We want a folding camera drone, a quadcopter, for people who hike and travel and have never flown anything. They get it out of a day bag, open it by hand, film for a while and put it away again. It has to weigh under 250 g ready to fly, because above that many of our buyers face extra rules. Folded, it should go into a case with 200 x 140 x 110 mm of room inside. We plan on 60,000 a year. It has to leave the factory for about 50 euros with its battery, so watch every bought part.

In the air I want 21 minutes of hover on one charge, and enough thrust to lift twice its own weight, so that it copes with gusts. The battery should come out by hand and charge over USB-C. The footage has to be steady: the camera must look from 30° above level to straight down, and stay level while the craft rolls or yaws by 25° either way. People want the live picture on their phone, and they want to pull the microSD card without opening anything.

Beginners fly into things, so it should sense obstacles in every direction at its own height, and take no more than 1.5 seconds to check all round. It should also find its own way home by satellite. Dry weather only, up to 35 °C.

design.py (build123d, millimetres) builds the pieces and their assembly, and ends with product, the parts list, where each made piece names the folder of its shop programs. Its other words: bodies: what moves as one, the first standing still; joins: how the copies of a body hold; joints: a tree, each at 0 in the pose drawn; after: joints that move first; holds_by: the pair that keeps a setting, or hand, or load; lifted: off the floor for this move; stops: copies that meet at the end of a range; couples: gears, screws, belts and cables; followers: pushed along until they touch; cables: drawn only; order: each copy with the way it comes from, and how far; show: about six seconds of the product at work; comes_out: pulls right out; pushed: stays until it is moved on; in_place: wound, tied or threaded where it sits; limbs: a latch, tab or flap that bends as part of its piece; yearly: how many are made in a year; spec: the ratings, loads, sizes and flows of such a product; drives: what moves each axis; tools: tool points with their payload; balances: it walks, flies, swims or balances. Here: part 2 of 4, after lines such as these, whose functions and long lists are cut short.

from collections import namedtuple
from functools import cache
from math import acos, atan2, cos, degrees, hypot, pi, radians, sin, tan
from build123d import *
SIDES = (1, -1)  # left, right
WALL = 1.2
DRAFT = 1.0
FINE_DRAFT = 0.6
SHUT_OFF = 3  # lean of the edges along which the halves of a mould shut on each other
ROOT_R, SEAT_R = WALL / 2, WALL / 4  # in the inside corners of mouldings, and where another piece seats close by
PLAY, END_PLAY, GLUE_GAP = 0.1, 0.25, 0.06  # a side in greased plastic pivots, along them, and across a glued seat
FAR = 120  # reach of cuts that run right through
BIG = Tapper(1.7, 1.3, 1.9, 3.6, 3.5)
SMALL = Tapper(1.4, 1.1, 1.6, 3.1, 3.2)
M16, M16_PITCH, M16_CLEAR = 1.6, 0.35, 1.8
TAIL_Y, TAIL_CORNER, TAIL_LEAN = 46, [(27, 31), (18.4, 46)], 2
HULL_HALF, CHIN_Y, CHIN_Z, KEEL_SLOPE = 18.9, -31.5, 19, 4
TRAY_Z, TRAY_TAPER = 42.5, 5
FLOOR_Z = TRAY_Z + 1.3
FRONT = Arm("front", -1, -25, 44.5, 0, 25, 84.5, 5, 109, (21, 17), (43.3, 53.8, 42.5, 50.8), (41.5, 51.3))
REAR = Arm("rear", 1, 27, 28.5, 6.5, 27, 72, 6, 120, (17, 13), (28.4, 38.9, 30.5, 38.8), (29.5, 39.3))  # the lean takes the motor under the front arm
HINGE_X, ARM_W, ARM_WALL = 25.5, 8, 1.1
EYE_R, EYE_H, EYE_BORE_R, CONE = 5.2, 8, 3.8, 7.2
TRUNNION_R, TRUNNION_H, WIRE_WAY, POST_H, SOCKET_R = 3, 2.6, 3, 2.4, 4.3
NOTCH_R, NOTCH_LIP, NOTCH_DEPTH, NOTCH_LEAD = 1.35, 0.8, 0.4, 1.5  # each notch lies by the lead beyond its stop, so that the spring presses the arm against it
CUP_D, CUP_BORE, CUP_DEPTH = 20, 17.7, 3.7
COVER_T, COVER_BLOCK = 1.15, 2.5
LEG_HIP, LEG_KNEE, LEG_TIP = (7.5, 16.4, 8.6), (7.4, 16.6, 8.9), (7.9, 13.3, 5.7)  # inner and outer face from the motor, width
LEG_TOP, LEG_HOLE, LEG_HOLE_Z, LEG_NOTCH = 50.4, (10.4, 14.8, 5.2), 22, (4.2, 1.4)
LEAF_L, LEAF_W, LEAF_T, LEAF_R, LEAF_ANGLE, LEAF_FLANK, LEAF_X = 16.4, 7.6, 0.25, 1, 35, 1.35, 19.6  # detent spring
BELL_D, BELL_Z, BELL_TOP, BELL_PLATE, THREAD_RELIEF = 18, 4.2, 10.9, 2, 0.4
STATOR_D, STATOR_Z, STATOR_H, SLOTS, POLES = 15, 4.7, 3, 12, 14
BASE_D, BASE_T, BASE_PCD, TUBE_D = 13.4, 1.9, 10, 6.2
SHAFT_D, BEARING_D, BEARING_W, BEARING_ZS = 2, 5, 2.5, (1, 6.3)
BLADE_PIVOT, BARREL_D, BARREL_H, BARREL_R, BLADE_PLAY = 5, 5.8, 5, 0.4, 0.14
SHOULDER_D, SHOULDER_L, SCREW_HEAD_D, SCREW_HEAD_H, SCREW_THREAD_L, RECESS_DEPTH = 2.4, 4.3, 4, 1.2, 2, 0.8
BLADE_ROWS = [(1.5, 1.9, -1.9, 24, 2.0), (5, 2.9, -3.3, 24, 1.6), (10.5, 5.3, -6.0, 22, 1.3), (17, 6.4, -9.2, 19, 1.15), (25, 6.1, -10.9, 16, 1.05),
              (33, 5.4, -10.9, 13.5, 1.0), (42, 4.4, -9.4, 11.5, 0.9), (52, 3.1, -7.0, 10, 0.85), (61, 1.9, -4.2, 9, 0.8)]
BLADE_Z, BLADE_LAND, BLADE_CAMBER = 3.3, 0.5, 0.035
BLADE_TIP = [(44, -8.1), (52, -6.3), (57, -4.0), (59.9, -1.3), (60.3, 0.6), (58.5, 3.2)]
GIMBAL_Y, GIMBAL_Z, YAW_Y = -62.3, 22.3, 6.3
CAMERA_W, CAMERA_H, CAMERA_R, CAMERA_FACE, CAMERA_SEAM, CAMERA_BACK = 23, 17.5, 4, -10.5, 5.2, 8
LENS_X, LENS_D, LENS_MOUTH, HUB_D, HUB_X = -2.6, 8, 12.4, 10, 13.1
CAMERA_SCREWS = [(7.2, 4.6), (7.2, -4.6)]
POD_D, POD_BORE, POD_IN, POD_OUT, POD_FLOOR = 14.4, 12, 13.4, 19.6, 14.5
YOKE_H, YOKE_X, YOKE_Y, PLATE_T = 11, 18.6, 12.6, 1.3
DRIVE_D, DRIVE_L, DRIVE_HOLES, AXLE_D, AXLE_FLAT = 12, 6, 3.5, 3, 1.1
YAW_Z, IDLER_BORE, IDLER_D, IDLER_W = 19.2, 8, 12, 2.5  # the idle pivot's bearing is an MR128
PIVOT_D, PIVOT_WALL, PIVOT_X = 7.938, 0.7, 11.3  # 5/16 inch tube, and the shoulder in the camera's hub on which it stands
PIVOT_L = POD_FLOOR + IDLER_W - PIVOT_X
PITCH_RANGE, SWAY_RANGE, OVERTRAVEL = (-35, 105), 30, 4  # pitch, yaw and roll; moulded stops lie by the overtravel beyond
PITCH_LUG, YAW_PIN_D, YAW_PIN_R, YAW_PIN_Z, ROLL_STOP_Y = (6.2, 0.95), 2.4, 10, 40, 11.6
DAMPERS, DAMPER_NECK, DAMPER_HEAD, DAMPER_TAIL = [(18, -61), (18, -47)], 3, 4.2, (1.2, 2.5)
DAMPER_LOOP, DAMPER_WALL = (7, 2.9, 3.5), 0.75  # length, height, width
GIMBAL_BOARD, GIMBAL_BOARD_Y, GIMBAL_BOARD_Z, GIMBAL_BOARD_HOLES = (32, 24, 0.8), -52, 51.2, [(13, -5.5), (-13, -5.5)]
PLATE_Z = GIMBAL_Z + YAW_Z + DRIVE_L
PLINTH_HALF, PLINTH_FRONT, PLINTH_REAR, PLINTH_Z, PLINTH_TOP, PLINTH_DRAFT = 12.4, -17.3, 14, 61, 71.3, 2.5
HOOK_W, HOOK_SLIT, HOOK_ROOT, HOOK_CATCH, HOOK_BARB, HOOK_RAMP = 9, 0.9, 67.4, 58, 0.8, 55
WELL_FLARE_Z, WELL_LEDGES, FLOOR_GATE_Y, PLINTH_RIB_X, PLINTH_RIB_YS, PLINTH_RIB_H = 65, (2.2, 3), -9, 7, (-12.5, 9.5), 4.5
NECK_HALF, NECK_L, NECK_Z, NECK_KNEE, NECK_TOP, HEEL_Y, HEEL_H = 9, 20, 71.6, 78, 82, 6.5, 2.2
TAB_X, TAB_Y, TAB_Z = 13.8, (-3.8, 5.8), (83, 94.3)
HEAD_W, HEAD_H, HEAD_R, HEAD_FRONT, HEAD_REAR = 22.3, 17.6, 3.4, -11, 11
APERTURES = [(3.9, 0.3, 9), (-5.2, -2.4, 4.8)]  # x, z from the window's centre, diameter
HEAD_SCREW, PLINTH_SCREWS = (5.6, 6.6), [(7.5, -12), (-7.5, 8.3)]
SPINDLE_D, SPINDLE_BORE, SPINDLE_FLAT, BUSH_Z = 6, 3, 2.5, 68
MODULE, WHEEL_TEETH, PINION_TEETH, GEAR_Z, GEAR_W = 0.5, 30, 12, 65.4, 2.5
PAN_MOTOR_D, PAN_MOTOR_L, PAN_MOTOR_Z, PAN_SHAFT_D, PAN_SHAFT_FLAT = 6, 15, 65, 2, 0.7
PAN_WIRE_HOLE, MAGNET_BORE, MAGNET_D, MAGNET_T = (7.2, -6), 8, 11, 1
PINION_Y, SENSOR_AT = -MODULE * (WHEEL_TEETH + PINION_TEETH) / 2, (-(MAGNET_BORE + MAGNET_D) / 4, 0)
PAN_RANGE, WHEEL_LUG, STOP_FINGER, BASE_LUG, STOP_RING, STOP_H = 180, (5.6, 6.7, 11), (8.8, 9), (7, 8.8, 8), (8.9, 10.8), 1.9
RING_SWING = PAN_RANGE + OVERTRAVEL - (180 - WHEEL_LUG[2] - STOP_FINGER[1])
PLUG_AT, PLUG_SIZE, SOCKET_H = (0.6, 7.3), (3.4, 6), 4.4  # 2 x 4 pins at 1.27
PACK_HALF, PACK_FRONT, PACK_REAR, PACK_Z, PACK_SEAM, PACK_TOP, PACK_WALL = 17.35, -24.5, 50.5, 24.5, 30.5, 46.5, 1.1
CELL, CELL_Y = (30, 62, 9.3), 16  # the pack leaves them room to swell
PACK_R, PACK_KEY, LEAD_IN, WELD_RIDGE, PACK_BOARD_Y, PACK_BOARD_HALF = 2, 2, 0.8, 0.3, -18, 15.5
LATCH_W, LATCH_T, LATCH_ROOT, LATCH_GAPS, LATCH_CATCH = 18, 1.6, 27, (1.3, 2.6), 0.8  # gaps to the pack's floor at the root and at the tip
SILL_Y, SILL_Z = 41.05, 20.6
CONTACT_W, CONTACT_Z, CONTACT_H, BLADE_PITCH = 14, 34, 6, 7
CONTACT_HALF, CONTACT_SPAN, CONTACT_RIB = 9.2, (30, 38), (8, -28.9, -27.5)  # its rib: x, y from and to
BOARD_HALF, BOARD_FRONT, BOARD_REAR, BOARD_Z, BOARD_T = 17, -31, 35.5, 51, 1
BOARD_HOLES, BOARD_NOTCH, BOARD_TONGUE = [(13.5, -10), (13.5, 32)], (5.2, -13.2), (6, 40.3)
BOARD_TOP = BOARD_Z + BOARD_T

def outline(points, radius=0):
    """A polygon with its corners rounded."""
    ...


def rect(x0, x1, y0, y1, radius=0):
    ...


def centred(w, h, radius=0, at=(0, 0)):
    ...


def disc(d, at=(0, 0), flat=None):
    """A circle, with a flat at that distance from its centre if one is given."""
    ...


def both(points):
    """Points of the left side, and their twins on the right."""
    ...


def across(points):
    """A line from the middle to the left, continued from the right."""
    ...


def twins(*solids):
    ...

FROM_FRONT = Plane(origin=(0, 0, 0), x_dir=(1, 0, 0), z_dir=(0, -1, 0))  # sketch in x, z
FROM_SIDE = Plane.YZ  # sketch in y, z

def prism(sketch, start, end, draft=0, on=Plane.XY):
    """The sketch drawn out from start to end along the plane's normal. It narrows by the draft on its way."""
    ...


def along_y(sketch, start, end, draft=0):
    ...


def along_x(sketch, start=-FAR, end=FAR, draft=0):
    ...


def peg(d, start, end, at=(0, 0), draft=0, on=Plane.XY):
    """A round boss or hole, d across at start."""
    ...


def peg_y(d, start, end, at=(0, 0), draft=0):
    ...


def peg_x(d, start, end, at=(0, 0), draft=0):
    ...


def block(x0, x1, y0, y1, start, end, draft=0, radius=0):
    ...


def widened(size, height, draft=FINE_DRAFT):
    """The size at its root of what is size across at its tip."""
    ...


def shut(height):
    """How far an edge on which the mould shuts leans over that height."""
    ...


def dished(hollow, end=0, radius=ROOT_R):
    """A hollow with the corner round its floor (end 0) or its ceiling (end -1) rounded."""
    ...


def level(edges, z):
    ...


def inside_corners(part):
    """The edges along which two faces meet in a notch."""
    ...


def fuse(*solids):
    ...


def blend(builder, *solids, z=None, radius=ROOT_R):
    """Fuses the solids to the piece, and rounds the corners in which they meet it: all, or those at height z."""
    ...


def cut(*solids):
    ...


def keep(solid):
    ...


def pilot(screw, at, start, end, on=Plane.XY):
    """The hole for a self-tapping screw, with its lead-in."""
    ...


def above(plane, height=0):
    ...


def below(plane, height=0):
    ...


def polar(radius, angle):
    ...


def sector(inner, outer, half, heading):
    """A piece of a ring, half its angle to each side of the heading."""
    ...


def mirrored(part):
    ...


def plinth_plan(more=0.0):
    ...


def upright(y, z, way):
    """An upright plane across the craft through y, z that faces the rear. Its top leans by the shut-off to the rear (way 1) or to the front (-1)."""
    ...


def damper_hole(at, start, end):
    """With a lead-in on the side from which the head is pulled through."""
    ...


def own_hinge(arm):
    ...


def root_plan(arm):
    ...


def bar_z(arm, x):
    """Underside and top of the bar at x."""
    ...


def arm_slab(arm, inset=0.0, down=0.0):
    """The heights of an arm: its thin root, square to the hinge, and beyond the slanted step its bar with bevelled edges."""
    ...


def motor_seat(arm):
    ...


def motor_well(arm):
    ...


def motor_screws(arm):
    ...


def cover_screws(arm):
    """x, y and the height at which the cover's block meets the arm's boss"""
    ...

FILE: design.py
@cache
def arm_room(arm):
    """The hollow of an arm, open below: the eye's bore, the wire channel and the room under the motor"""
    half, foot = ARM_W / 2 - ARM_WALL, arm.z - 4
    knee = 0.8 * arm.offset + 0.7
    with BuildPart() as room:
        add(prism(outline([(-0.9, 1.2), (knee, arm.offset + half), (arm.reach - BASE_D / 2 - 0.5, arm.offset + half), (arm.reach - BASE_D / 2 - 0.5, arm.offset - half),
                           (knee + 0.2, arm.offset - half), (1.3, -1)]), foot, arm.bar[1], FINE_DRAFT))
        keep(arm_slab(arm, ARM_WALL, 3))
        fillet([edge for edge in room.edges() if edge.center().Z > arm.z + EYE_H / 2 and abs((edge % 0).X) > 0.9], ROOT_R)
        fuse(dished(peg(widened(2 * EYE_BORE_R, 1, CONE), -1, EYE_H - ARM_WALL, draft=CONE, on=own_hinge(arm)), -1, SEAT_R))
        with BuildPart(mode=Mode.ADD) as cup:
            add(peg(CUP_BORE, arm.cup[0] - 1, motor_seat(arm) - WALL, (arm.reach, arm.offset), DRAFT))
            if arm is FRONT:
                cut(block(arm.reach + LEG_KNEE[0], FAR, -FAR, FAR, FAR / 2, arm.cup[0] - 2, 0.6).moved(Pos(-0.3, 0)))
            fillet(cup.edges().group_by(Axis.Z)[-1], ROOT_R)
    return room.part


def leg(arm):
    """The tapered leg outboard of the motor cup."""
    def section(size, z):
        return rect(arm.reach + size[0], arm.reach + size[1], arm.offset - size[2] / 2, arm.offset + size[2] / 2, 1.3).moved(Pos(0, 0, z)).wire()
    tip = LEG_TIP[0] + 0.5, LEG_TIP[1] - 0.6, LEG_TIP[2] - 1.1
    crown = LEG_HIP[0] + 0.2, LEG_HIP[1] - 1.6, LEG_HIP[2] - 1.6
    return Solid.make_loft([section(tip, 0), section(LEG_TIP, 0.9), section(LEG_KNEE, arm.cup[0]), section(LEG_HIP, LEG_TOP - 2), section(crown, LEG_TOP)], ruled=True)


def leg_hollow(arm):
    def section(x0, x1, width, z):
        return rect(arm.reach + x0, arm.reach + x1, arm.offset - width / 2, arm.offset + width / 2, 0.4).moved(Pos(0, 0, z)).wire()
    x0, x1, width = LEG_HOLE
    return Solid.make_loft([section(x0 + 0.3, x1 - 1.5, width - 1, LEG_HOLE_Z), section(x0 + 0.1, x1 - 0.1, width - 0.2, arm.cup[0]), section(x0, x1, width, LEG_TOP + 1)], ruled=True)


def notch_angles(arm):
    """Open and folded."""
    return [180 - arm.angle + turn for turn in (-NOTCH_LEAD, arm.fold + NOTCH_LEAD)]


def eye_plan(arm):
    """The detent's nose seats in either notch, and climbs out over a rounded lip"""
    with BuildSketch() as plan:
        Circle(EYE_R)
        with Locations([polar(EYE_R - NOTCH_DEPTH + NOTCH_R, angle) for angle in notch_angles(arm)]):
            Circle(NOTCH_R, mode=Mode.SUBTRACT)
        fillet([corner for corner in plan.vertices() if corner.X < EYE_R / 2 and abs(hypot(corner.X, corner.Y) - EYE_R) < 0.01], NOTCH_LIP)
    return plan.sketch


@cache
def build_arm(arm):
    hinge, motor = own_hinge(arm), (arm.reach, arm.offset)
    with BuildPart() as part:
        add(prism(outline(root_plan(arm)), arm.z - 2.2, arm.bar[1] + 1, FINE_DRAFT))
        keep(arm_slab(arm))
        # The detent bears on the eye's whole height. Its bore and the trunnion are cones, so that they leave the mould although the rear hinge leans
        fuse(prism(eye_plan(arm), 0, EYE_H, FINE_DRAFT, hinge))
        blend(part, peg(widened(2 * TRUNNION_R, 0.2, CONE), EYE_H - 0.2, EYE_H + TRUNNION_H, draft=CONE, on=hinge), radius=SEAT_R)
        fuse(peg(CUP_D, *arm.cup, motor, DRAFT))
        if arm is FRONT:
            fuse(leg(arm))
            cut(leg_hollow(arm), peg(2.6, 0, LEG_HOLE_Z - 1.5, (arm.reach + (LEG_TIP[0] + LEG_TIP[1]) / 2, arm.offset), FINE_DRAFT))
            # The hollow's mouth runs out through the leg's bevel
            cut(prism(centred(LEG_HOLE[1] - LEG_HOLE[0], LEG_NOTCH[0], 0, (arm.reach + LEG_HOLE[1], arm.offset)), LEG_TOP + 1, LEG_TOP - LEG_NOTCH[1], DRAFT))
            cut(block(arm.reach + 8, arm.reach + LEG_HOLE[0] + 1, arm.offset - 0.7, arm.offset + 0.7, arm.cup[1] + 1, motor_seat(arm) + 0.1, DRAFT))  # for the antenna's lead
        cut(motor_well(arm))
        cut(arm_room(arm))
        top = hinge.from_local_coords((0, 0, EYE_H + TRUNNION_H / 2))
        cut(peg(WIRE_WAY, arm.z + EYE_H - 2, arm.z + EYE_H + TRUNNION_H + 1, (top.X, top.Y)))
        cut(*[peg(M16_CLEAR, motor_seat(arm) - 2, motor_seat(arm) + 1, at) for at in motor_screws(arm)], peg(4, motor_seat(arm) - 2, motor_seat(arm) + 1, motor))
        for x, y, z in cover_screws(arm):
            fuse(peg(SMALL.boss, bar_z(arm, x)[1] - 0.6, z, (x, y), FINE_DRAFT))
            cut(*pilot(SMALL, (x, y), z, z + 4))
    return part.part


def make_front_right_arm():
    return build_arm(FRONT)


def make_front_left_arm():
    return mirrored(build_arm(FRONT))


def make_rear_left_arm():
    return build_arm(REAR)


def make_rear_right_arm():
    return mirrored(build_arm(REAR))


@cache
def build_cover(arm):
    """The strip that closes an arm from below, built about the bar's middle"""
    start, half = arm.step[0] + 1, ARM_W / 2 - ARM_WALL - 0.2
    end = arm.reach - CUP_BORE / 2 + 1.5
    low = lambda x: bar_z(arm, x)[0]
    with BuildPart() as cover:
        add(along_y(outline([(start, low(start)), (end, low(end)), (end, low(end) + COVER_T), (start, low(start) + COVER_T)]), -half, half))
        with BuildPart(mode=Mode.ADD):
            add(peg(CUP_BORE - 0.5, low(end), low(end) + COVER_T, (arm.reach, 0)))
            if arm is FRONT:
                cut(block(arm.reach + LEG_KNEE[0] - 0.4, FAR, -FAR, FAR, 0, FAR))
        for x, _, z in cover_screws(arm):
            fuse(block(x - 2.7, x + 2.7, -half, half, low(x) + 0.5, z))
            cut(peg(SMALL.well, low(x) - 1, z - 1.1, (x, 0)), peg(SMALL.clear, low(x), z + 1, (x, 0)))
        cut(*[prism(centred(1.4, 6, 0.6, (arm.reach + x, 0)), arm.cup[0], motor_seat(arm)) for x in (-3, 0, 3)])  # cooling slots
    return cover.part


def make_front_arm_cover():
    return build_cover(FRONT)


def make_rear_arm_cover():
    return build_cover(REAR)


@cache
def make_leg_insert():
    """The dark plug over the antenna, about the middle of the leg's hollow."""
    x0, x1, width = LEG_HOLE
    with BuildPart() as insert:
        add(prism(centred(x1 - x0 - 0.15, width - 0.15, 0.4), 0, -1))
        fuse(*[block(-1.6, 1.6, *sorted((side * (width / 2 - 1.1), side * (width / 2 - 0.1))), -1, -2.8, DRAFT) for side in SIDES])
        chamfer(insert.edges().group_by(Axis.Z)[-1].sort_by(Axis.X)[-1], 0.25)
    return insert.part


def leaf_line():
    """The middle of the detent spring's strip: straight, with a bump between."""
    radius = LEAF_R + LEAF_T / 2
    slant = LEAF_FLANK + 2 * radius * tan(radians(LEAF_ANGLE / 2)) + radius * (tan(radians(LEAF_ANGLE)) - tan(radians(LEAF_ANGLE / 2))) 
    run, rise = polar(slant, LEAF_ANGLE)
    return [(LEAF_T / 2, -LEAF_L / 2), (LEAF_T / 2, -run), (LEAF_T / 2 + rise, 0), (LEAF_T / 2, run), (LEAF_T / 2, LEAF_L / 2)]


@cache
def make_detent_spring():
    with BuildPart() as spring:
        with BuildSketch():
            with BuildLine():
                FilletPolyline(*leaf_line(), radius=LEAF_R + LEAF_T / 2)
            trace(line_width=LEAF_T)
        extrude(amount=LEAF_W, dir=(0, 0, 1))
    return spring.part


# Rotors. The motor is built on the underside of its base, with its leads toward -x

@cache
def make_motor_base():
    with BuildPart() as base:
        add(peg(BASE_D, 0, BASE_T))
        fuse(peg(TUBE_D, BASE_T, BEARING_ZS[1] + BEARING_W))
        cut(peg(BEARING_D - 0.8, 0, BELL_TOP), peg(BEARING_D, 0, BEARING_ZS[0] + BEARING_W), peg(BEARING_D, BEARING_ZS[1], BELL_TOP))
        with PolarLocations(BASE_PCD / 2, 3):
            Cylinder(M16 / 2, 3 * BASE_T, mode=Mode.SUBTRACT)
    return base.part


@cache
def make_motor_stator():
    with BuildPart() as stator:
        with BuildSketch(Plane.XY.offset(STATOR_Z)):
            Circle(STATOR_D / 2)
            Circle(STATOR_D / 2 - 0.6, mode=Mode.SUBTRACT)
            with PolarLocations(STATOR_D / 2, SLOTS, 180 / SLOTS):
                Rectangle(2, 0.9, mode=Mode.SUBTRACT)
            with PolarLocations((STATOR_D + TUBE_D) / 4, SLOTS):
                Rectangle((STATOR_D - TUBE_D) / 2 - 0.6, 1)
            Circle(TUBE_D / 2 + 0.9)
            Circle(TUBE_D / 2, mode=Mode.SUBTRACT)
        extrude(amount=STATOR_H)
    return stator.part


@cache
def make_motor_winding():
    """Twelve coils and the ring of wire that links them."""
    middle = STATOR_Z + STATOR_H / 2
    coil = along_x(centred(2.1, STATOR_H + 1.8, 1, (0, middle)), TUBE_D / 2 + 1, STATOR_D / 2 - 0.8) - along_x(centred(1, STATOR_H, 0, (0, middle)))
    with BuildPart() as winding:
        add(peg(TUBE_D + 3.2, STATOR_Z - 1.4, STATOR_Z - 0.5))
        cut(peg(TUBE_D + 1, 0, BELL_TOP))
        with PolarLocations(0, SLOTS):
            add(coil)
    return winding.part


@cache
def make_motor_bearing():
    """2 x 5 x 2.5, shielded."""
    with BuildPart() as bearing:
        add(peg(BEARING_D, 0, BEARING_W))
        cut(peg(SHAFT_D, 0, BEARING_W))
        for z in (0, BEARING_W - 0.15):
            cut(peg(BEARING_D - 0.9, z, z + 0.15) - peg(SHAFT_D + 0.9, z, z + 0.15))
    return bearing.part


@cache
def make_motor_bell():
    plate = BELL_TOP - BELL_PLATE
    with BuildPart() as bell:
        add(peg(BELL_D, BELL_Z, BELL_TOP))
        chamfer(bell.edges().sort_by(Axis.Z)[-1], 0.4)
        cut(peg(BELL_D - 1, BELL_Z, plate), peg(SHAFT_D, 0, BELL_TOP), peg(SHAFT_D + 1, BELL_TOP, BELL_TOP - 0.4, draft=45))
        fuse(peg(SHAFT_D + 0.9, BEARING_ZS[1] + BEARING_W, plate) - peg(SHAFT_D, 0, BELL_TOP))
        # Six windows between the spokes; the broad pair of spokes carries the blades
        for start, end in ((29, 64), (74, 106), (116, 151)):
            window = outline([polar(2.6, (start + end) / 2), polar(8, start - 3), polar(7.9, (start + end) / 2), polar(8, end + 3)], 0.7)
            with PolarLocations(0, 2):
                add(prism(window, plate - 1, BELL_TOP + 1), mode=Mode.SUBTRACT)
        cut(*[hole for at in both([(BLADE_PIVOT, 0)]) for hole in (peg(M16, plate, BELL_TOP, at), peg(M16 + 0.1, BELL_TOP - THREAD_RELIEF, BELL_TOP, at))])
    return bell.part


@cache
def make_motor_magnets():
    """Fourteen magnets on their bonding ring."""
    with BuildPart() as magnets:
        with BuildSketch(Plane.XY.offset(STATOR_Z - 0.3)):
            Circle(BELL_D / 2 - 0.5)
            Circle(STATOR_D / 2 + 0.2, mode=Mode.SUBTRACT)
            with PolarLocations(STATOR_D / 2 + 0.2, POLES):
                Rectangle(1.2, 0.6, mode=Mode.SUBTRACT)
        extrude(amount=STATOR_H + 0.6)
    return magnets.part


@cache
def make_motor_shaft():
    """With its retaining clip, and a centre hole in its upper end."""
    with BuildPart() as shaft:
        add(peg(SHAFT_D, 0.2, BELL_TOP + 0.2))
        chamfer(shaft.edges().filter_by(GeomType.CIRCLE), 0.15)
        fuse(peg(SHAFT_D + 0.9, BEARING_ZS[0] - 0.45, BEARING_ZS[0] - 0.05))
        cut(peg(0.7, BELL_TOP + 0.2, BELL_TOP - 0.2, draft=30))
    return shaft.part


def blade_line(row, share):
    """Leading edge, middle and trailing edge of a section; share 1 is its upper face, -1 its lower."""
    x, lead, trail, pitch, thick = row
    middle = (lead + trail) / 2
    height = lambda y: BLADE_Z + y * tan(radians(pitch))
    land = max(BLADE_LAND, thick - 0.7)
    return [Vector(x, lead, height(lead) + share * land * 0.6), Vector(x, middle, height(middle) + BLADE_CAMBER * (lead - trail) + share * thick / 2), Vector(x, trail, height(trail) + share * land / 2)]


@cache
def make_blade_ccw():
    """Built along x from its pivot, on the top of the bell; its leading edge is toward +y."""
    def section(row):
        upper, lower = blade_line(row, 1), blade_line(row, -1)
        return Wire([Edge.make_spline(upper, parameters=[0, 1, 2]), Edge.make_line(upper[2], lower[2]), Edge.make_spline(lower[::-1], parameters=[0, 1, 2]), Edge.make_line(lower[0], upper[0])])
    with BuildSketch() as tip:
        with BuildLine():
            Spline(*BLADE_TIP)
            Polyline(BLADE_TIP[-1], (FAR, 20), (FAR, -20), (BLADE_TIP[0][0] - 6, -20), BLADE_TIP[0])
        make_face()
    with BuildPart() as crown:
        add(peg(BARREL_D, BLADE_Z, BARREL_H, draft=DRAFT))
        fillet(crown.edges().sort_by(Axis.Z)[-1], BARREL_R)
    with BuildPart() as blade:
        add(Solid.make_loft([section(row) for row in BLADE_ROWS]))
        cut(prism(tip.sketch, -10, 10))
        fuse(crown.part, peg(BARREL_D, BLADE_Z, BLADE_PLAY / 2, draft=DRAFT))
        cut(peg(SHOULDER_D + BLADE_PLAY, -1, BARREL_H), peg(SCREW_HEAD_D + 0.4, BARREL_H, SHOULDER_L - BLADE_PLAY / 2, draft=2))
    return blade.part


def make_blade_cw():
    return mirrored(make_blade_ccw())


def screw_recess():
    """A cross recess."""
    arm, half = 1.2, 0.3
    return [point for turn in range(0, 360, 90) for point in ((x * cos(radians(turn)) - y * sin(radians(turn)), x * sin(radians(turn)) + y * cos(radians(turn))) for x, y in ((arm, -half), (arm, half), (half + 0.1, half + 0.1)))]


def screw_profile():
    head, top = SCREW_HEAD_D / 2, SHOULDER_L + SCREW_HEAD_H
    return [(0, -SCREW_THREAD_L), (M16 / 2, -SCREW_THREAD_L), (M16 / 2, 0), (SHOULDER_D / 2, 0), (SHOULDER_D / 2, SHOULDER_L), (head, SHOULDER_L), (head, top - 0.4), (head - 0.4, top), (0, top)]


@cache
def make_blade_screw():
    """M1.6 shoulder screw; its shoulder seats on z = 0."""
    top = SHOULDER_L + SCREW_HEAD_H
    with BuildPart() as screw:
        with BuildSketch(Plane.XZ):
            add(outline(screw_profile()))
        revolve(axis=Axis.Z)
        cut(prism(outline(screw_recess()), top - RECESS_DEPTH, top))
    return screw.part


# Gimbal, built about the point where pitch and roll cross

def camera_plan(inset=0.0):
    return centred(CAMERA_W - 2 * inset, CAMERA_H - 2 * inset, CAMERA_R - inset)

@cache
def make_camera_front():
    bezel, inner = CAMERA_FACE + 1.4, CAMERA_FACE + 1.6
    with BuildPart() as room:
        add(along_y(camera_plan(1.1), CAMERA_SEAM, inner, FINE_DRAFT))
        cut(peg_y(LENS_MOUTH + 1.4, inner, inner + 1.8, (LENS_X, 0), 42))
        # Screw bosses, and four ribs that seat the sensor board and key its square lens holder
        cut(*[peg_y(SMALL.boss + 0.3, inner, CAMERA_SEAM - 1.5, at, FINE_DRAFT) for at in CAMERA_SCREWS])
        cut(*[along_y(rect(LENS_X + dx - 0.6, LENS_X + dx + 0.6, *sorted((side * 4.82, side * CAMERA_H))), inner, -2.4, FINE_DRAFT) for side in SIDES for dx in (-3, 3)])
    with BuildPart() as case:
        fuse(along_y(camera_plan(), 0, CAMERA_SEAM, FINE_DRAFT), along_y(camera_plan(), 0, bezel, FINE_DRAFT), along_y(camera_plan(0.3), bezel, CAMERA_FACE, 2))
        fuse(*twins(peg_x(HUB_D, CAMERA_W / 2 - 0.6, HUB_X, draft=2)))
        cut(room.part, along_y(camera_plan(1.4), CAMERA_FACE, CAMERA_FACE + 0.3, 20))
        cut(peg_y(LENS_MOUTH, CAMERA_FACE + 0.25, CAMERA_FACE + 2.3, (LENS_X, 0), 42), peg_y(LENS_D + 0.2, CAMERA_FACE, -4, (LENS_X, 0)))
        cut(along_x(disc(AXLE_D + GLUE_GAP, flat=AXLE_FLAT + GLUE_GAP / 2), CAMERA_W / 2 - 2, FAR))
        cut(peg_x(IDLER_BORE, -PIVOT_X, -FAR), peg_x(PIVOT_D - 2 * PIVOT_WALL + 0.2, 2 - CAMERA_W / 2, -FAR))
        # The lug that ends the upward pitch; looking down and back, the case itself meets the yoke
        reach, half = PITCH_LUG
        fuse(along_y(rect(CAMERA_W / 2 - 0.6, HUB_X - 0.3, -half, half), HUB_D / 2 - 1, CAMERA_SEAM), along_y(rect(CAMERA_W / 2 + PLAY, HUB_X - 0.3, -half, half), CAMERA_SEAM, reach))
        cut(*[hole for at in CAMERA_SCREWS for hole in pilot(SMALL, at, 1.5 - CAMERA_SEAM, 6 - CAMERA_SEAM, FROM_FRONT)])
    return case.part


@cache
def make_camera_back():
    """Its lip enters the front; two posts stand just clear of the sensor board, and back it in a crash"""
    seat = CAMERA_SEAM - 1.5
    with BuildPart() as back:
        add(along_y(camera_plan(0.05), CAMERA_SEAM, CAMERA_BACK, 8))
        fillet(back.edges().group_by(Axis.Y)[-1], 1.4)
        fuse(along_y(camera_plan(1.2), CAMERA_SEAM, CAMERA_SEAM - 0.8, DRAFT))
        cut(along_y(camera_plan(2.25), CAMERA_SEAM - 0.8, CAMERA_BACK - 1.1, DRAFT))
        fuse(*[peg_y(SMALL.well + 1.9, CAMERA_BACK - 0.9, seat, at, DRAFT) for at in CAMERA_SCREWS])
        fuse(*[peg_y(2, CAMERA_BACK - 0.9, END_PLAY - 1.4, (LENS_X, side * 4.8), DRAFT) for side in SIDES])
        cut(*[hole for at in CAMERA_SCREWS for hole in (peg_y(SMALL.well, CAMERA_BACK + 1, seat + 1.2, at, DRAFT), peg_y(SMALL.clear, CAMERA_BACK, seat, at))])
    return back.part


@cache
def make_camera_module():
    """Sensor board with its inertial sensor, lens holder and M8 lens."""
    at = (LENS_X, 0)
    with BuildPart() as module:
        add(along_y(centred(12, 12, 1, at), -1.4, -2.4))
        fuse(along_y(centred(9.6, 9.6, 1, at), -2.4, -5), peg_y(LENS_D, -5, CAMERA_FACE + 2.3, at), along_y(centred(4, 3, 0, at), -1.4, 1.6))
        with Locations((LENS_X, CAMERA_FACE + 2.3 + 5.2, 0)):
            front = Sphere(6.2, mode=Mode.PRIVATE)
        fuse(front & peg_y(LENS_D, CAMERA_FACE, CAMERA_FACE + 2.3, at))
    return module.part


def yoke_tunnels():
    """On the left a tunnel that passes the pitch motor's plug of 7 x 2.8; on the right a groove into which the camera's leads are laid, and coring beside it"""
    rear, groove = YOKE_Y + PLATE_T, POD_FLOOR + IDLER_W + 0.2
    return [along_y(rect(POD_IN + 1.1, YOKE_X - 0.85, -3.9, 3.9, 0.3), rear, POD_BORE / 2 - 1.6, FINE_DRAFT),
            along_y(rect(-FAR / 4, -groove, -1.15, 1.15), rear, POD_BORE / 2 - 1, FINE_DRAFT),
            along_y(rect(1.1 - groove, -POD_IN - 1.15, -3.9, 3.9, 0.3), rear, POD_D / 2, FINE_DRAFT)]


def yoke_gap():
    return along_y(centred(2 * POD_IN + 0.15, POD_D + 2), -POD_D / 2 - 1, YOKE_Y - 1.4, FINE_DRAFT)


def pod_bore(side):
    return peg_x(POD_BORE + 0.16, side * POD_OUT, side * POD_FLOOR, draft=FINE_DRAFT)


def pod_hole(side):
    """In the pod's floor. On the right it leaves a shoulder for the bearing's outer ring only."""
    return peg_x(7 if side > 0 else IDLER_D - 1.4, side * POD_FLOOR, side * (POD_IN - 0.3))


def drive_holes(on, start, end, d):
    return [peg(d, start, end, at, on=on) for at in both([(DRIVE_HOLES, 0)])]


@cache
def make_gimbal_yoke():
    rear, (reach, half), up = YOKE_Y + PLATE_T, PITCH_LUG, radians(OVERTRAVEL - PITCH_RANGE[0])
    taper = shut(rear - 0.5)
    with BuildPart() as yoke:
        add(along_y(centred(2 * (YOKE_X + 0.1 + taper), YOKE_H + 2 * taper, 2.5), 0.5, rear, SHUT_OFF))  # the mould shuts along its arms
        fillet(yoke.edges().group_by(Axis.Y)[-1], 0.6)
        fuse(*twins(peg_x(POD_D, POD_IN - 1, POD_OUT)))
        cut(yoke_gap())
        cut(along_y(centred(2 * POD_IN - 2.4, YOKE_H - 2.2, 1), YOKE_Y - 1.4, YOKE_Y, DRAFT))
        # The pitch motor sits in the left pod, over the rib that stops the camera's lug; the ball bearing sits in the right
        fuse(along_y(rect(CAMERA_W / 2 + 0.4, POD_IN + 0.5, 0.1 - YOKE_H / 2, -reach * sin(up) - half * cos(up)), YOKE_Y - 1, 2.8))
        cut(*map(pod_bore, SIDES), *map(pod_hole, SIDES))
        cut(*yoke_tunnels(), *drive_holes(FROM_FRONT, -rear, -YOKE_Y, M16_CLEAR))
    return yoke.part


@cache
def make_pod_cap():
    """Built on the pod's end face, outward along z."""
    with BuildPart() as cap:
        add(peg(POD_D - 0.3, 0, 1, draft=15))
        fuse(peg(6, 1, 1.7, draft=8), peg(POD_BORE, 0, -0.6, draft=2))
        cut(peg(POD_BORE - 2, -0.6, 0, draft=10), peg(4, 0, 0.5, draft=10))
    return cap.part


@cache
def make_pitch_stator():
    with BuildPart() as stator:
        add(peg_x(DRIVE_D, POD_FLOOR, POD_OUT - 0.7))
        cut(peg_x(6.1, POD_FLOOR, POD_OUT - 1.5))
    return stator.part


@cache
def make_pitch_rotor():
    with BuildPart() as rotor:
        add(peg_x(6, HUB_X, POD_OUT - 1.55))
        fuse(along_x(disc(AXLE_D, flat=AXLE_FLAT), HUB_X, CAMERA_W / 2 - 1.6))
    return rotor.part


@cache
def make_pivot_bearing_inner():
    with BuildPart() as ring:
        add(peg(IDLER_BORE + 1.1, 0, IDLER_W))
        cut(peg(IDLER_BORE, 0, IDLER_W))
    return ring.part


@cache
def make_pivot_bearing_outer():
    with BuildPart() as ring:
        add(peg(IDLER_D, 0, IDLER_W))
        cut(peg(IDLER_BORE + 1.2, 0, IDLER_W), peg(IDLER_D - 1.1, 0, 0.3), peg(IDLER_D - 1.1, IDLER_W - 0.3, IDLER_W))
    return ring.part


@cache
def make_pivot_tube():
    """The idle pivot. It passes the camera's two leads with their plugs of 5 x 2.8"""
    with BuildPart() as tube:
        add(peg(PIVOT_D, 0, PIVOT_L))
        cut(peg(PIVOT_D - 2 * PIVOT_WALL, 0, FAR))
    return tube.part


def make_lead_sleeve():
    """Lines the pivot tube and stands out of both its ends"""
    with BuildPart() as sleeve:
        add(peg(PIVOT_D - 2 * PIVOT_WALL - GLUE_GAP, -0.2, PIVOT_L + 0.2))
        cut(peg(PIVOT_D - 2 * PIVOT_WALL - 0.3, -1, FAR))
    return sleeve.part


@cache
def make_gimbal_rotor():
    """Roll and yaw motor: the bell's face is on z = 0, the base on top."""
    with BuildPart() as rotor:
        add(peg(DRIVE_D, 0, 3.5))
        fuse(peg(2, 3.5, DRIVE_L - 0.5))
        cut(*drive_holes(Plane.XY, 0, 2.4, M16))
    return rotor.part


@cache
def make_gimbal_stator():
    with BuildPart() as stator:
        add(peg(DRIVE_D, 3.6, DRIVE_L))
        cut(peg(2.05, 3.6, DRIVE_L - 0.45), *drive_holes(Plane.XY, 3.6, DRIVE_L, M16))
    return stator.part


@cache
def make_yaw_arm():
    """A channel that hangs from the yaw motor and carries the roll motor. Its flanges reach over the yoke and end the roll"""
    face, half, under = YOKE_Y + PLATE_T + DRIVE_L, DRIVE_D / 2 + 0.9, YAW_Z - PLATE_T
    tip, yaw, roll = YAW_Y - half, Plane.XY.shift_origin((0, YAW_Y)), radians(SWAY_RANGE + OVERTRAVEL)
    stop = (YOKE_H / 2 + (half - 0.1) * sin(roll)) / cos(roll)
    with BuildSketch() as web:
        add(rect(-half, half, -half, YAW_Z))
        fillet(web.vertices().group_by(Axis.Y)[0], half - 0.5)
    with BuildPart() as arm:
        add(along_y(web.sketch, face + PLATE_T, tip, FINE_DRAFT))
        cut(along_y(rect(1.3 - half, half - 1.3, -2 * half, under + 0.06), tip, face, FINE_DRAFT))
        cut(along_x(outline([(tip - 1, under - 0.01), (YAW_Y + 3, under - 0.3), (ROLL_STOP_Y, stop + 0.1), (face - 3.5, stop), (face, half + 1), (face, -2 * half), (tip - 1, -2 * half)])))
        keep(prism(rect(-half - 0.5, half + 0.5, tip + 0.2, FAR, half), -2 * half, YAW_Z + 1))
        fuse(peg(DRIVE_D - 1.5, YAW_Z - 0.6, YAW_Z, on=yaw))
        cut(*drive_holes(FROM_FRONT, -face - 2, 1 - face, M16_CLEAR), *drive_holes(yaw, under - 1, YAW_Z, M16_CLEAR))
    return arm.part


def yaw_pin():
    """Where the left stop pin stands from the yaw axis: the yaw arm's flank meets it."""
    flank = DRIVE_D / 2 + 0.75 + YAW_PIN_D / 2
    return polar(YAW_PIN_R, degrees(acos(flank / YAW_PIN_R)) - SWAY_RANGE - OVERTRAVEL)


def gimbal_board_holes():
    return [(x, GIMBAL_BOARD_Y + y) for x, y in GIMBAL_BOARD_HOLES]


@cache
def make_damper_plate():
    """Built in the craft's plan, with its underside on z = 0. Two pins hang through the hull and end the yaw"""
    (x, front), (_, rear) = DAMPERS
    yaw_y, top, rim = GIMBAL_Y + YAW_Y, GIMBAL_BOARD_Z - PLATE_Z, DAMPER_HEAD / 2 + 0.6
    yaw = Plane.XY.shift_origin((0, yaw_y))
    with BuildPart() as plate:
        add(prism(rect(-x - rim, x + rim, front - rim, rear + rim, rim - 0.1), 0, PLATE_T, DRAFT))
        cut(block(rim - x, x - rim, -FAR, yaw_y - DRIVE_D / 2 - 0.5, -1, 3, 0, 3), block(rim - x, x - rim, yaw_y + DRIVE_D / 2 + 0.5, 0, -1, 3, 0, 3))
        fuse(*[peg(SMALL.boss + 0.2, PLATE_T, top, at, DRAFT) for at in gimbal_board_holes()])
        fuse(*[peg(widened(YAW_PIN_D, PLATE_Z - YAW_PIN_Z), 0, YAW_PIN_Z - PLATE_Z, at, FINE_DRAFT, yaw) for at in both([yaw_pin()])])
        cut(*[hole for at in both(DAMPERS) for hole in damper_hole(at, 0, 3)], *drive_holes(yaw, -1, 3, M16_CLEAR))
        cut(*[hole for at in gimbal_board_holes() for hole in pilot(SMALL, at, top, -0.1)])
    return plate.part


@cache
def make_damper():
    """Soft silicone of 30 Shore A, standing on the hull's floor. Its flat loop bends at 0.22 N/mm, which tunes the gimbal to 33 Hz,
    about a quarter of the rotors' speed in hover. Each head is drawn through its hole by a tail"""
    gap, neck, head, (tail_d, tail_l) = PLATE_Z - FLOOR_Z, DAMPER_NECK / 2, DAMPER_HEAD / 2, DAMPER_TAIL
    length, height, width = DAMPER_LOOP
    low = TRAY_Z - FLOOR_Z
    with BuildPart() as stud:
        with BuildSketch(Plane.XZ):
            add(outline([(0, low - 1.4 - tail_l), (tail_d / 2, low - 1.4 - tail_l), (tail_d / 2, low - 1.4), (head, low - 0.3), (head, low), (neck, low), (neck, 0), (head, 0), (head, 0.5), (0, 0.5)]))
        revolve(axis=Axis.Z)
    with BuildPart() as damper:
        with BuildSketch(FROM_SIDE):
            with Locations((0, gap / 2)):
                SlotOverall(length, height)
                SlotOverall(length - 2 * DAMPER_WALL, height - 2 * DAMPER_WALL, mode=Mode.SUBTRACT)
        extrude(amount=width / 2, both=True)
        fuse(stud.part, stud.part.mirror(Plane.XY.offset(gap / 2)))
    return damper.part


@cache
def make_gimbal_board():
    width, length, thick = GIMBAL_BOARD
    with BuildPart() as board:
        add(prism(centred(width, length, 2), 0, thick))
        cut(*[peg(SMALL.clear, 0, thick, at) for at in GIMBAL_BOARD_HOLES])
    return board.part


# Turret, built about its pan axis at the craft's heights

def hook_slits():
    return twins(*[block(PLINTH_HALF - 1.7, PLINTH_HALF + 2, *sorted((way * HOOK_W / 2, way * (HOOK_W / 2 + HOOK_SLIT))), HOOK_ROOT, HOOK_CATCH - 3, -SHUT_OFF) for way in SIDES])


def gate_notch():
    """In the base's rim, for the vestige of the floor's gate"""
    return block(PLINTH_HALF - 1.7, PLINTH_HALF + 1, FLOOR_GATE_Y - 1.5, FLOOR_GATE_Y + 1.5, PLINTH_Z + 1.5, PLINTH_Z - 1, -SHUT_OFF)


@cache
def make_turret_base():
    ceiling, catch = PLINTH_TOP - WALL, HOOK_CATCH
    with BuildPart() as base:
        add(prism(plinth_plan(), PLINTH_Z, PLINTH_TOP, PLINTH_DRAFT))
        chamfer(base.edges().group_by(Axis.Z)[-1], 0.7)
        cut(prism(plinth_plan(-1.1), PLINTH_Z, ceiling, PLINTH_DRAFT))
        # Eight ribs centre it in the well. Two hooks latch under the well, and their steep ramps let go at a firm pull; the bush carries the spindle
        ribs = [block(-FAR, FAR, y - 0.5, y + 0.5, PLINTH_Z, PLINTH_Z + PLINTH_RIB_H, DRAFT) for y in PLINTH_RIB_YS]
        ribs += twins(block(PLINTH_RIB_X - 0.5, PLINTH_RIB_X + 0.5, -FAR, FAR, PLINTH_Z, PLINTH_Z + PLINTH_RIB_H, DRAFT))
        band = prism(plinth_plan(0.12), PLINTH_Z, ceiling, FINE_DRAFT) - prism(plinth_plan(-0.8), PLINTH_Z, ceiling)
        fuse(*[solid for rib in ribs for solid in (band & rib).solids()])
        ramp = lambda out: (PLINTH_HALF + out, catch - (out - 0.2) / tan(radians(HOOK_RAMP)))
        hook = outline([(PLINTH_HALF - 1.1, PLINTH_Z), (PLINTH_HALF - 1.04, catch - 2.2), (PLINTH_HALF - 0.1, catch - 2.2), (PLINTH_HALF + HOOK_BARB, catch - 0.75),
                        ramp(HOOK_BARB), ramp(0), (PLINTH_HALF, PLINTH_Z)])
        fuse(*twins(along_y(hook, -HOOK_W / 2 - 0.5, HOOK_W / 2 + 0.5)))
        cut(*hook_slits(), gate_notch())
        fuse(peg(SPINDLE_D + 2.6, ceiling, BUSH_Z + PLAY, draft=DRAFT), peg(SPINDLE_D + 4, PLINTH_TOP, NECK_Z - 0.05, draft=10))
        fuse(*[peg(SMALL.boss + 0.2, ceiling, PLINTH_Z + WALL, at, FINE_DRAFT) for at in PLINTH_SCREWS])
        inner, outer, half = BASE_LUG
        fuse(*twins(prism(sector(inner, outer, half, 90 - RING_SWING - STOP_FINGER[1] - half), ceiling, ceiling - STOP_H)))  # for the stop ring's finger
        cut(peg(SPINDLE_D + 2 * PLAY, BUSH_Z, NECK_Z), peg(SPINDLE_D + 0.8, NECK_Z, NECK_Z - 0.4, draft=42))
        cut(*[hole for at in PLINTH_SCREWS for hole in pilot(SMALL, at, PLINTH_Z + WALL, PLINTH_Z + WALL + 4.5)])
    return base.part


@cache
def make_turret_floor():
    """Closes the base, whose bore centres it, and holds the pan motor, the angle sensor and the plug"""
    top, motor = PLINTH_Z + WALL, (0, PINION_Y)
    with BuildPart() as floor:
        add(prism(plinth_plan(-1.15), PLINTH_Z, top, PLINTH_DRAFT))
        cut(*twins(block(PLINTH_HALF - 2.2, FAR, -HOOK_W / 2 - 0.5, HOOK_W / 2 + 0.5, PLINTH_Z - 1, top + 1)))
        fuse(peg(PAN_MOTOR_D + 2.3, top, PAN_MOTOR_Z, motor, DRAFT), peg(PAN_MOTOR_D + 2.3, PLINTH_Z, PLINTH_Z - 2.5, motor, DRAFT))
        fuse(prism(centred(3.4, 4.4, 0.4, SENSOR_AT), top, GEAR_Z - 2, DRAFT))
        cut(peg(PAN_MOTOR_D + 0.06, PLINTH_Z - 3, PAN_MOTOR_Z - 0.9, motor), peg(PAN_MOTOR_D - 2, top, PAN_MOTOR_Z, motor))
        cut(prism(centred(PLUG_SIZE[0] + 0.1, PLUG_SIZE[1] + 0.1, 0, PLUG_AT), PLINTH_Z - 1, top + 1), *[peg(SMALL.clear, PLINTH_Z - 1, top + 1, at) for at in PLINTH_SCREWS])
        cut(peg(2.6, PLINTH_Z - 1, top + 1, PAN_WIRE_HOLE))
    return floor.part


HEEL = upright(HEEL_Y, NECK_Z, -1)


@cache
def make_turret_neck():
    """Turns with the head, which it holds between its two tabs."""
    floor, front = NECK_Z + WALL, -NECK_L / 2
    with BuildPart() as room:
        add(prism(centred(2 * NECK_HALF - 2.2, NECK_L - 2.2, 0.6), NECK_TOP, floor, FINE_DRAFT))
        cut(block(-FAR, FAR, -FAR, front + 3, NECK_Z, NECK_TOP + 1, FINE_DRAFT))
        wells = rect(HEAD_SCREW[0] - SMALL.well / 2 - 1.15, FAR, HEAD_SCREW[1] - SMALL.well / 2 - 1.15, FAR, SMALL.well / 2 + 1.1)
        cut(*twins(prism(wells, NECK_Z, NECK_TOP + 1, FINE_DRAFT)))
        fillet(room.edges() - level(room.edges(), NECK_TOP), ROOT_R)
    with BuildPart() as neck:
        add(prism(centred(2 * NECK_HALF + 0.2, NECK_L + 0.2, 1), NECK_TOP, NECK_Z, FINE_DRAFT))
        cut(above(HEEL))
        fuse(prism(centred(2 * NECK_HALF + 0.5, NECK_L + 0.5, 1), NECK_Z, NECK_TOP, FINE_DRAFT) & above(HEEL))
        cut(along_x(outline([(front - 0.2, NECK_KNEE), (front + 1.7, NECK_TOP + 0.1), (front - 2, NECK_TOP + 0.1)])))
        fuse(along_x(outline([(HEEL_Y, NECK_Z), (HEEL_Y - shut(0.9), NECK_Z + 0.9), (HEEL_Y + 2, NECK_Z + HEEL_H), (PLINTH_REAR - 0.9, NECK_Z + HEEL_H), (PLINTH_REAR - 0.7, NECK_Z)]), 0.7 - PLINTH_HALF, PLINTH_HALF - 0.7))
        fillet([edge for edge in inside_corners(neck.part) if edge.center().Y > HEEL_Y + 0.5], ROOT_R)
        # Posts and tabs
        y0, y1 = TAB_Y
        inner = HEAD_W / 2 + 0.1
        fuse(*twins(block(NECK_HALF - 0.5, inner + 1.2, y0 + 3, y1 - 3, TAB_Z[0], NECK_Z + 3, 7),
                    prism(outline([(inner, y0), (TAB_X - 1, y0), (TAB_X, y0 + 1.6), (TAB_X, y1 - 1.6), (TAB_X - 1, y1), (inner, y1)]), TAB_Z[0], TAB_Z[1] - 0.8, FINE_DRAFT),
                    block(inner + 0.15, TAB_X - 0.7, y0 + 1.8, y1 - 0.8, TAB_Z[1] - 0.8, TAB_Z[1] + 0.6, 10)))
        cut(along_y(head_plan(-0.05).moved(Pos(0, NECK_TOP + HEAD_H / 2 + 0.05)), -FAR, FAR))
        fuse(peg(SPINDLE_D + 0.04, NECK_Z, BUSH_Z - 0.1, draft=FINE_DRAFT), prism(disc(SPINDLE_D - 0.1, flat=SPINDLE_FLAT), BUSH_Z - 0.1, GEAR_Z, FINE_DRAFT))
        cut(room.part, peg(SPINDLE_BORE, floor + 1, GEAR_Z, draft=FINE_DRAFT))
        cut(along_y(outline([(-2.7, NECK_TOP + 0.1), (-0.5, NECK_KNEE + 0.2), (0.5, NECK_KNEE + 0.2), (2.7, NECK_TOP + 0.1)]), front - 1, front + 3.5))
        cut(*[hole for at in both([HEAD_SCREW]) for hole in (peg(SMALL.well + 0.1, NECK_Z, NECK_TOP - WALL, at, FINE_DRAFT), peg(SMALL.clear, NECK_Z, NECK_TOP, at))])
    return neck.part


def head_plan(inset=0.0):
    return centred(HEAD_W - 2 * inset, HEAD_H - 2 * inset, HEAD_R - inset)


def head_holes():
    """Pilots for the two screws and the way for the wires, in the head's floor"""
    bottom = -HEAD_H / 2
    return [peg(SPINDLE_BORE + 0.4, bottom - 1, bottom + 2, (0, 3)), *[peg(SMALL.pilot, bottom - 1, bottom + 5, at) for at in both([HEAD_SCREW])]]


@cache
def make_turret_head():
    """Built about the middle of its section."""
    back, bottom = HEAD_REAR - 1.3, -HEAD_H / 2
    with BuildPart() as room:
        add(along_y(head_plan(1.45), HEAD_FRONT, back, FINE_DRAFT))
        cut(*twins(along_y(rect(HEAD_SCREW[0] - 1.7, HEAD_SCREW[0] + 1.7, bottom, bottom + 4.4, 0.6), back, 0, FINE_DRAFT)))  # rails
    with BuildPart() as head:
        add(along_y(head_plan(), HEAD_FRONT + 1, HEAD_REAR, FINE_DRAFT))
        fillet(head.edges().group_by(Axis.Y)[-1], 1.5)
        fuse(along_y(head_plan(), HEAD_FRONT + 1, HEAD_FRONT, 6))
        fuse(*[peg(SMALL.boss + 1, bottom + 0.6, bottom, at) for at in both([HEAD_SCREW])])
        cut(room.part, along_y(head_plan(1.1), HEAD_FRONT, HEAD_FRONT + 1.3, DRAFT))
        cut(*twins(along_y(rect(HEAD_W / 2 - 0.4, HEAD_W, 3.3, 5.1), HEAD_REAR, TAB_Y[0], FINE_DRAFT)))  # the slot over each tab
        cut(*head_holes())
    return head.part


@cache
def make_turret_window():
    with BuildPart() as window:
        add(along_y(head_plan(1.17), HEAD_FRONT + 1.3, HEAD_FRONT - 0.2, DRAFT))
        cut(along_y(head_plan(2.1), HEAD_FRONT - 0.2, HEAD_FRONT + 0.2, 25))
        for x, z, d in APERTURES:
            fuse(peg_y(d + 1.4, HEAD_FRONT + 0.2, HEAD_FRONT - 0.1, (x, z), 20))
            cut(peg_y(d, HEAD_FRONT - 0.1, HEAD_FRONT + 1.3, (x, z), 20))
    return window.part


@cache
def make_rangefinder():
    face = HEAD_FRONT + 1.3
    with BuildPart() as module:
        add(along_y(centred(18.6, 13.6, 2.2), face, -0.05))
        for x, z, d in APERTURES:
            fuse(peg_y(d - 1.2, face, face - 0.4, (x, z)), peg_y(d * 0.55, face - 0.4, face - 0.9, (x, z), 50))
    return module.part


def gear_outline(teeth, shift):
    """Involute teeth of 20 degrees, with a tooth on +x."""
    pitch = MODULE * teeth / 2
    base, tip, root = pitch * cos(radians(20)), pitch + MODULE * (1 + shift), pitch - MODULE * (1.25 - shift)
    involute = lambda r: tan(acos(min(base / r, 1))) - acos(min(base / r, 1))
    thickness = MODULE * (pi / 2 + 2 * shift * tan(radians(20))) - 0.07
    half = lambda r: degrees(thickness / 2 / pitch + involute(pitch) - involute(r))
    start = max(base, root + 0.05)
    radii = (start, (start + tip) / 2, tip)
    with BuildSketch() as sketch:
        with BuildLine():
            for turn in (360 * k / teeth for k in range(teeth)):
                rising, falling = ([polar(r, turn + way * half(r)) for r in radii] for way in (-1, 1))
                ThreePointArc(*rising)
                Line(rising[-1], falling[-1])
                ThreePointArc(*falling[::-1])
                after = turn + 360 / teeth - half(start)
                Polyline(falling[0], polar(root, turn + half(start)), polar(root, after), polar(start, after))
        make_face()
    return sketch.sketch


@cache
def make_pan_wheel():
    with BuildPart() as wheel:
        add(prism(gear_outline(WHEEL_TEETH, -0.3), 0, GEAR_W))
        cut(prism(disc(SPINDLE_D - 0.1 + GLUE_GAP, flat=SPINDLE_FLAT + GLUE_GAP / 2), GEAR_W, 0, FINE_DRAFT))
        cut(peg(MAGNET_D + GLUE_GAP, 0, MAGNET_T) - peg(MAGNET_BORE - GLUE_GAP, 0, MAGNET_T))
        fuse(prism(sector(*WHEEL_LUG, -90), GEAR_W, GEAR_W + STOP_H - 0.2))
    return wheel.part


@cache
def make_stop_ring():
    """Lies on the pan wheel, round the bush, with its finger to the rear"""
    bore, d = STOP_RING
    with BuildPart() as ring:
        add(peg(d, 0, STOP_H))
        fuse(prism(sector(d / 2 - 0.3, *STOP_FINGER, 90), 0, STOP_H))
        cut(peg(bore, 0, STOP_H))
    return ring.part


@cache
def make_pan_pinion():
    with BuildPart() as pinion:
        add(prism(gear_outline(PINION_TEETH, 0.3), 0, GEAR_W))
        cut(prism(disc(PAN_SHAFT_D + GLUE_GAP, flat=PAN_SHAFT_FLAT + GLUE_GAP / 2), 0, GEAR_W))
    return pinion.part


@cache
def make_pan_motor():
    """Its face is on z = 0."""
    with BuildPart() as motor:
        add(peg(PAN_MOTOR_D, 0, -PAN_MOTOR_L))
        fuse(peg(3.6, 0, 0.8))
        cut(peg(PAN_SHAFT_D + 0.05, 0.8, -2.05))
    return motor.part


@cache
def make_pan_shaft():
    with BuildPart() as shaft:
        add(peg(PAN_SHAFT_D, -2, 1.3))
        fuse(prism(disc(PAN_SHAFT_D, flat=PAN_SHAFT_FLAT), 1.3, 1.3 + GEAR_W))
    return shaft.part


def make_angle_magnet():
    """The field of its eight poles dies away short of the compass. The sensor reads the bearing within a quarter turn; the turret finds the quarter at its hard stop on power-up"""
    with BuildPart() as magnet:
        add(peg(MAGNET_D, 0, MAGNET_T))
        cut(peg(MAGNET_BORE, 0, MAGNET_T))
    return magnet.part


def make_angle_sensor():
    with BuildPart() as sensor:
        add(prism(centred(3, 4), 0, 0.5))
        fuse(prism(centred(1.6, 2.9), 0.5, 1.5))
    return sensor.part


def make_turret_plug():
    with BuildPart() as plug:
        add(prism(centred(*PLUG_SIZE), BOARD_TOP + SOCKET_H, PLINTH_Z + 3))
        fuse(prism(centred(PLUG_SIZE[0] - 1.6, PLUG_SIZE[1] - 1.6), BOARD_TOP + 1.5, BOARD_TOP + SOCKET_H))
        chamfer(plug.edges().group_by(Axis.Z)[0], 0.4)
    return plug.part


def make_turret_socket():
    with BuildPart() as socket:
        add(prism(centred(*PLUG_SIZE), 0, SOCKET_H))
        cut(prism(centred(PLUG_SIZE[0] - 1.5, PLUG_SIZE[1] - 1.5), 1.2, SOCKET_H))
    return socket.part


# Battery and electrics

def pack_plan(inset=0.0):
    return rect(-PACK_HALF + inset, PACK_HALF - inset, PACK_FRONT + inset, PACK_REAR - inset, PACK_R - inset)


def latch_top(y):
    """The upper face of the lever under the pack. Pressed home, its tip meets the pack's floor."""
    root, tip = LATCH_GAPS
    return y, PACK_Z - root - (tip - root) * (y - LATCH_ROOT) / (PACK_REAR - LATCH_ROOT)


def latch_profile():
    """A wedge on the pack's floor that gives the gap its draft, then root, lever, two ribs for the thumb, and the barb."""
    under = lambda y, more=0.0: (y, latch_top(y)[1] - LATCH_T - more)
    face, tip = SILL_Y - 0.15, SILL_Z - LATCH_CATCH
    ribs = [point for y in (PACK_REAR - 0.6, PACK_REAR - 3) for point in (under(y), under(y - 0.3, 0.4), under(y - 0.9, 0.4), under(y - 1.2))]
    return outline([(LATCH_ROOT - LATCH_T - 0.4, PACK_Z + 0.3), (PACK_REAR - 0.3, PACK_Z + 0.3), (PACK_REAR - 0.3, PACK_Z), (LATCH_ROOT, PACK_Z - 0.25),
                    (LATCH_ROOT, latch_top(LATCH_ROOT)[1] + 0.4), latch_top(LATCH_ROOT + 0.4), latch_top(PACK_REAR), under(PACK_REAR), *ribs,
                    under(face), (face - 0.02, tip), (face - 0.6, tip), under(face - 4), under(LATCH_ROOT - LATCH_T + 0.6), (LATCH_ROOT - LATCH_T - 0.3, PACK_Z - 1.8)])


def board_ribs(start, end):
    """They form the slot in which the pack's board stands, and part it from the cells."""
    wall = PACK_HALF - 0.5
    return twins(block(8, wall, PACK_BOARD_Y + 1.03, PACK_BOARD_Y + 2.4, start, end, FINE_DRAFT), block(PACK_BOARD_HALF - 2, wall, PACK_BOARD_Y - 1.4, PACK_BOARD_Y - 0.03, start, end, FINE_DRAFT))


def pack_windows():
    """Mouths of the power socket, in the lid, and of the USB-C socket, in the tray."""
    return (block(-CONTACT_W / 2 - 0.1, CONTACT_W / 2 + 0.1, PACK_FRONT - 1, PACK_FRONT + 2, CONTACT_Z + CONTACT_H / 2 + WELD_RIDGE, PACK_SEAM - 1, -SHUT_OFF),
            block(-4.6, 4.6, PACK_FRONT - 1, PACK_FRONT + 2, PACK_SEAM - 3.6, PACK_SEAM + 1, -SHUT_OFF))


@cache
def make_battery_tray():
    """A closed tub, with the latch outside it."""
    floor = PACK_Z + PACK_WALL
    with BuildPart() as tray:
        add(prism(pack_plan(), PACK_SEAM, PACK_Z, FINE_DRAFT))
        cut(dished(prism(pack_plan(PACK_WALL), PACK_SEAM, floor, FINE_DRAFT)), pack_windows()[1])
        cut(along_x(outline([(PACK_FRONT, PACK_Z), (PACK_FRONT + LEAD_IN, PACK_Z), (PACK_FRONT, PACK_Z + LEAD_IN)])))
        fuse(along_x(latch_profile(), -LATCH_W / 2, LATCH_W / 2))
        fillet([edge for edge in level(inside_corners(tray.part), PACK_Z) if edge.center().Y < LATCH_ROOT and abs(edge.center().X) < 1], ROOT_R)
        # Finger ribs; they also keep the pack from going in back first
        fuse(*twins(*[block(PACK_HALF - 0.5, PACK_HALF + 0.7, y, y + 1, PACK_SEAM, PACK_Z + 1.5, FINE_DRAFT) for y in (TAIL_Y + 0.3, TAIL_Y + 2.1)]))
        fuse(*board_ribs(floor - 0.3, PACK_SEAM))
        # A post in each corner locates the lid
        for y0, y1 in ((PACK_FRONT + 0.6, PACK_FRONT + 2.3), (PACK_REAR - 2.3, PACK_REAR - 0.6)):
            post = block(PACK_HALF - 3.2, PACK_HALF - 0.6, y0, y1, floor - 0.3, PACK_SEAM + 1.5, FINE_DRAFT)
            fuse(*twins((post & (below(Plane.XY, PACK_SEAM) + prism(pack_plan(PACK_WALL + 0.05), PACK_SEAM, PACK_TOP, 5))).solid()))
    return tray.part


@cache
def make_battery_lid():
    """Its bevelled upper edges key the pack in the tunnel."""
    def bevels(inset):
        x, z = PACK_HALF - PACK_KEY - 1.4 * inset, PACK_TOP
        return twins(along_y(outline([(x - 1, z + 1), (x + 6, z + 1), (x + 6, z - 6)]), -FAR, FAR))
    rim = PACK_SEAM + WELD_RIDGE
    with BuildPart() as room:
        add(prism(pack_plan(PACK_WALL), rim, PACK_TOP - PACK_WALL, FINE_DRAFT))
        cut(*bevels(PACK_WALL))
        fillet(room.edges().filter_by_position(Axis.Z, PACK_TOP - PACK_WALL - PACK_KEY, PACK_TOP), ROOT_R)
        cut(*board_ribs(PACK_TOP, rim + 0.2))
    with BuildPart() as lid:
        add(prism(pack_plan(PACK_WALL / 2 - 0.26), rim, PACK_SEAM, 35))
        cut(prism(pack_plan(PACK_WALL / 2 + 0.05), PACK_SEAM, rim, 35))
        fuse(prism(pack_plan(), rim, PACK_TOP, FINE_DRAFT))
        cut(*bevels(0), along_x(outline([(PACK_FRONT, PACK_TOP), (PACK_FRONT + LEAD_IN + 0.1, PACK_TOP), (PACK_FRONT, PACK_TOP - LEAD_IN - 0.1)])))
        cut(room.part, pack_windows()[0])
        fillet([edge for edge in inside_corners(lid.part) if abs(edge.center().X) > PACK_BOARD_HALF and abs((edge % 0).Z) > 0.9], SEAT_R)
    return lid.part


def make_cell():
    with BuildPart() as cell:
        add(along_y(centred(CELL[0], CELL[2], 1.5, (0, CELL[2] / 2)), -CELL[1] / 2, CELL[1] / 2))
    return cell.part


def contact_blades(start, end, wider=0.0, higher=0.0, draft=0):
    """From start to end behind the pack's front."""
    return [along_y(centred(0.8 + wider, 4 + higher, 0, (x, CONTACT_Z)), PACK_FRONT + start, PACK_FRONT + end, draft) for x in (-BLADE_PITCH / 2, BLADE_PITCH / 2)]


def make_battery_board():
    """Protection and charging board, standing across the pack, with its power and USB-C sockets. The blades enter by funnels, and have room above and below."""
    face, usb = PACK_BOARD_Y, (0, PACK_SEAM - 1.9)
    with BuildPart() as board:
        add(block(-PACK_BOARD_HALF, PACK_BOARD_HALF, face, face + 1, PACK_Z + PACK_WALL, PACK_TOP - PACK_WALL - 1.5))
        fuse(block(-CONTACT_W / 2, CONTACT_W / 2, PACK_FRONT, face, PACK_SEAM + 0.05, CONTACT_Z + CONTACT_H / 2), along_y(centred(8.9, 3.2, 1.5, usb), PACK_FRONT, face))
        fuse(*[block(x - 2.5, x + 2.5, face - 1, face, CONTACT_Z + 4.5, CONTACT_Z + 9.5) for x in (-9, 0, 9)])
        cut(*contact_blades(0, 4.2, 0.1, 0.8), *contact_blades(0, 1, 1.1, 1.4, 30), along_y(centred(8.3, 2.6, 1.2, usb), PACK_FRONT, face - 1))
    return board.part

def make_battery_contact():
    """Two pointed blades on a bridge, which is grooved for the hull's ribs; the belly's leads pass behind it."""
    x, y0, y1 = CONTACT_RIB
    with BuildPart() as contact:
        add(block(-CONTACT_HALF, CONTACT_HALF, CHIN_Y + 1.68, PACK_FRONT - 0.05, *CONTACT_SPAN))
        cut(block(-5.2, 5.2, CHIN_Y, PACK_FRONT - 2, 0, FAR), *twins(block(x + 0.04, FAR, y0 + 0.04, y1 - 0.04, 0, FAR)))
        fuse(*contact_blades(-0.05, 3.2), *contact_blades(3.2, 4, draft=18))
    return contact.part


def board_outline():
    notch_x, notch_y = BOARD_NOTCH
    tongue_x, tongue_y = BOARD_TONGUE
    return across([(notch_x, notch_y), (notch_x, BOARD_FRONT), (BOARD_HALF, BOARD_FRONT), (BOARD_HALF, BOARD_REAR), (tongue_x, BOARD_REAR), (tongue_x, tongue_y)])


@cache
def make_main_board():
    with BuildPart() as board:
        add(prism(outline(board_outline(), 1), 0, BOARD_T))
        cut(*[peg(BIG.clear, 0, BOARD_T, at) for at in both(BOARD_HOLES)])
    return board.part
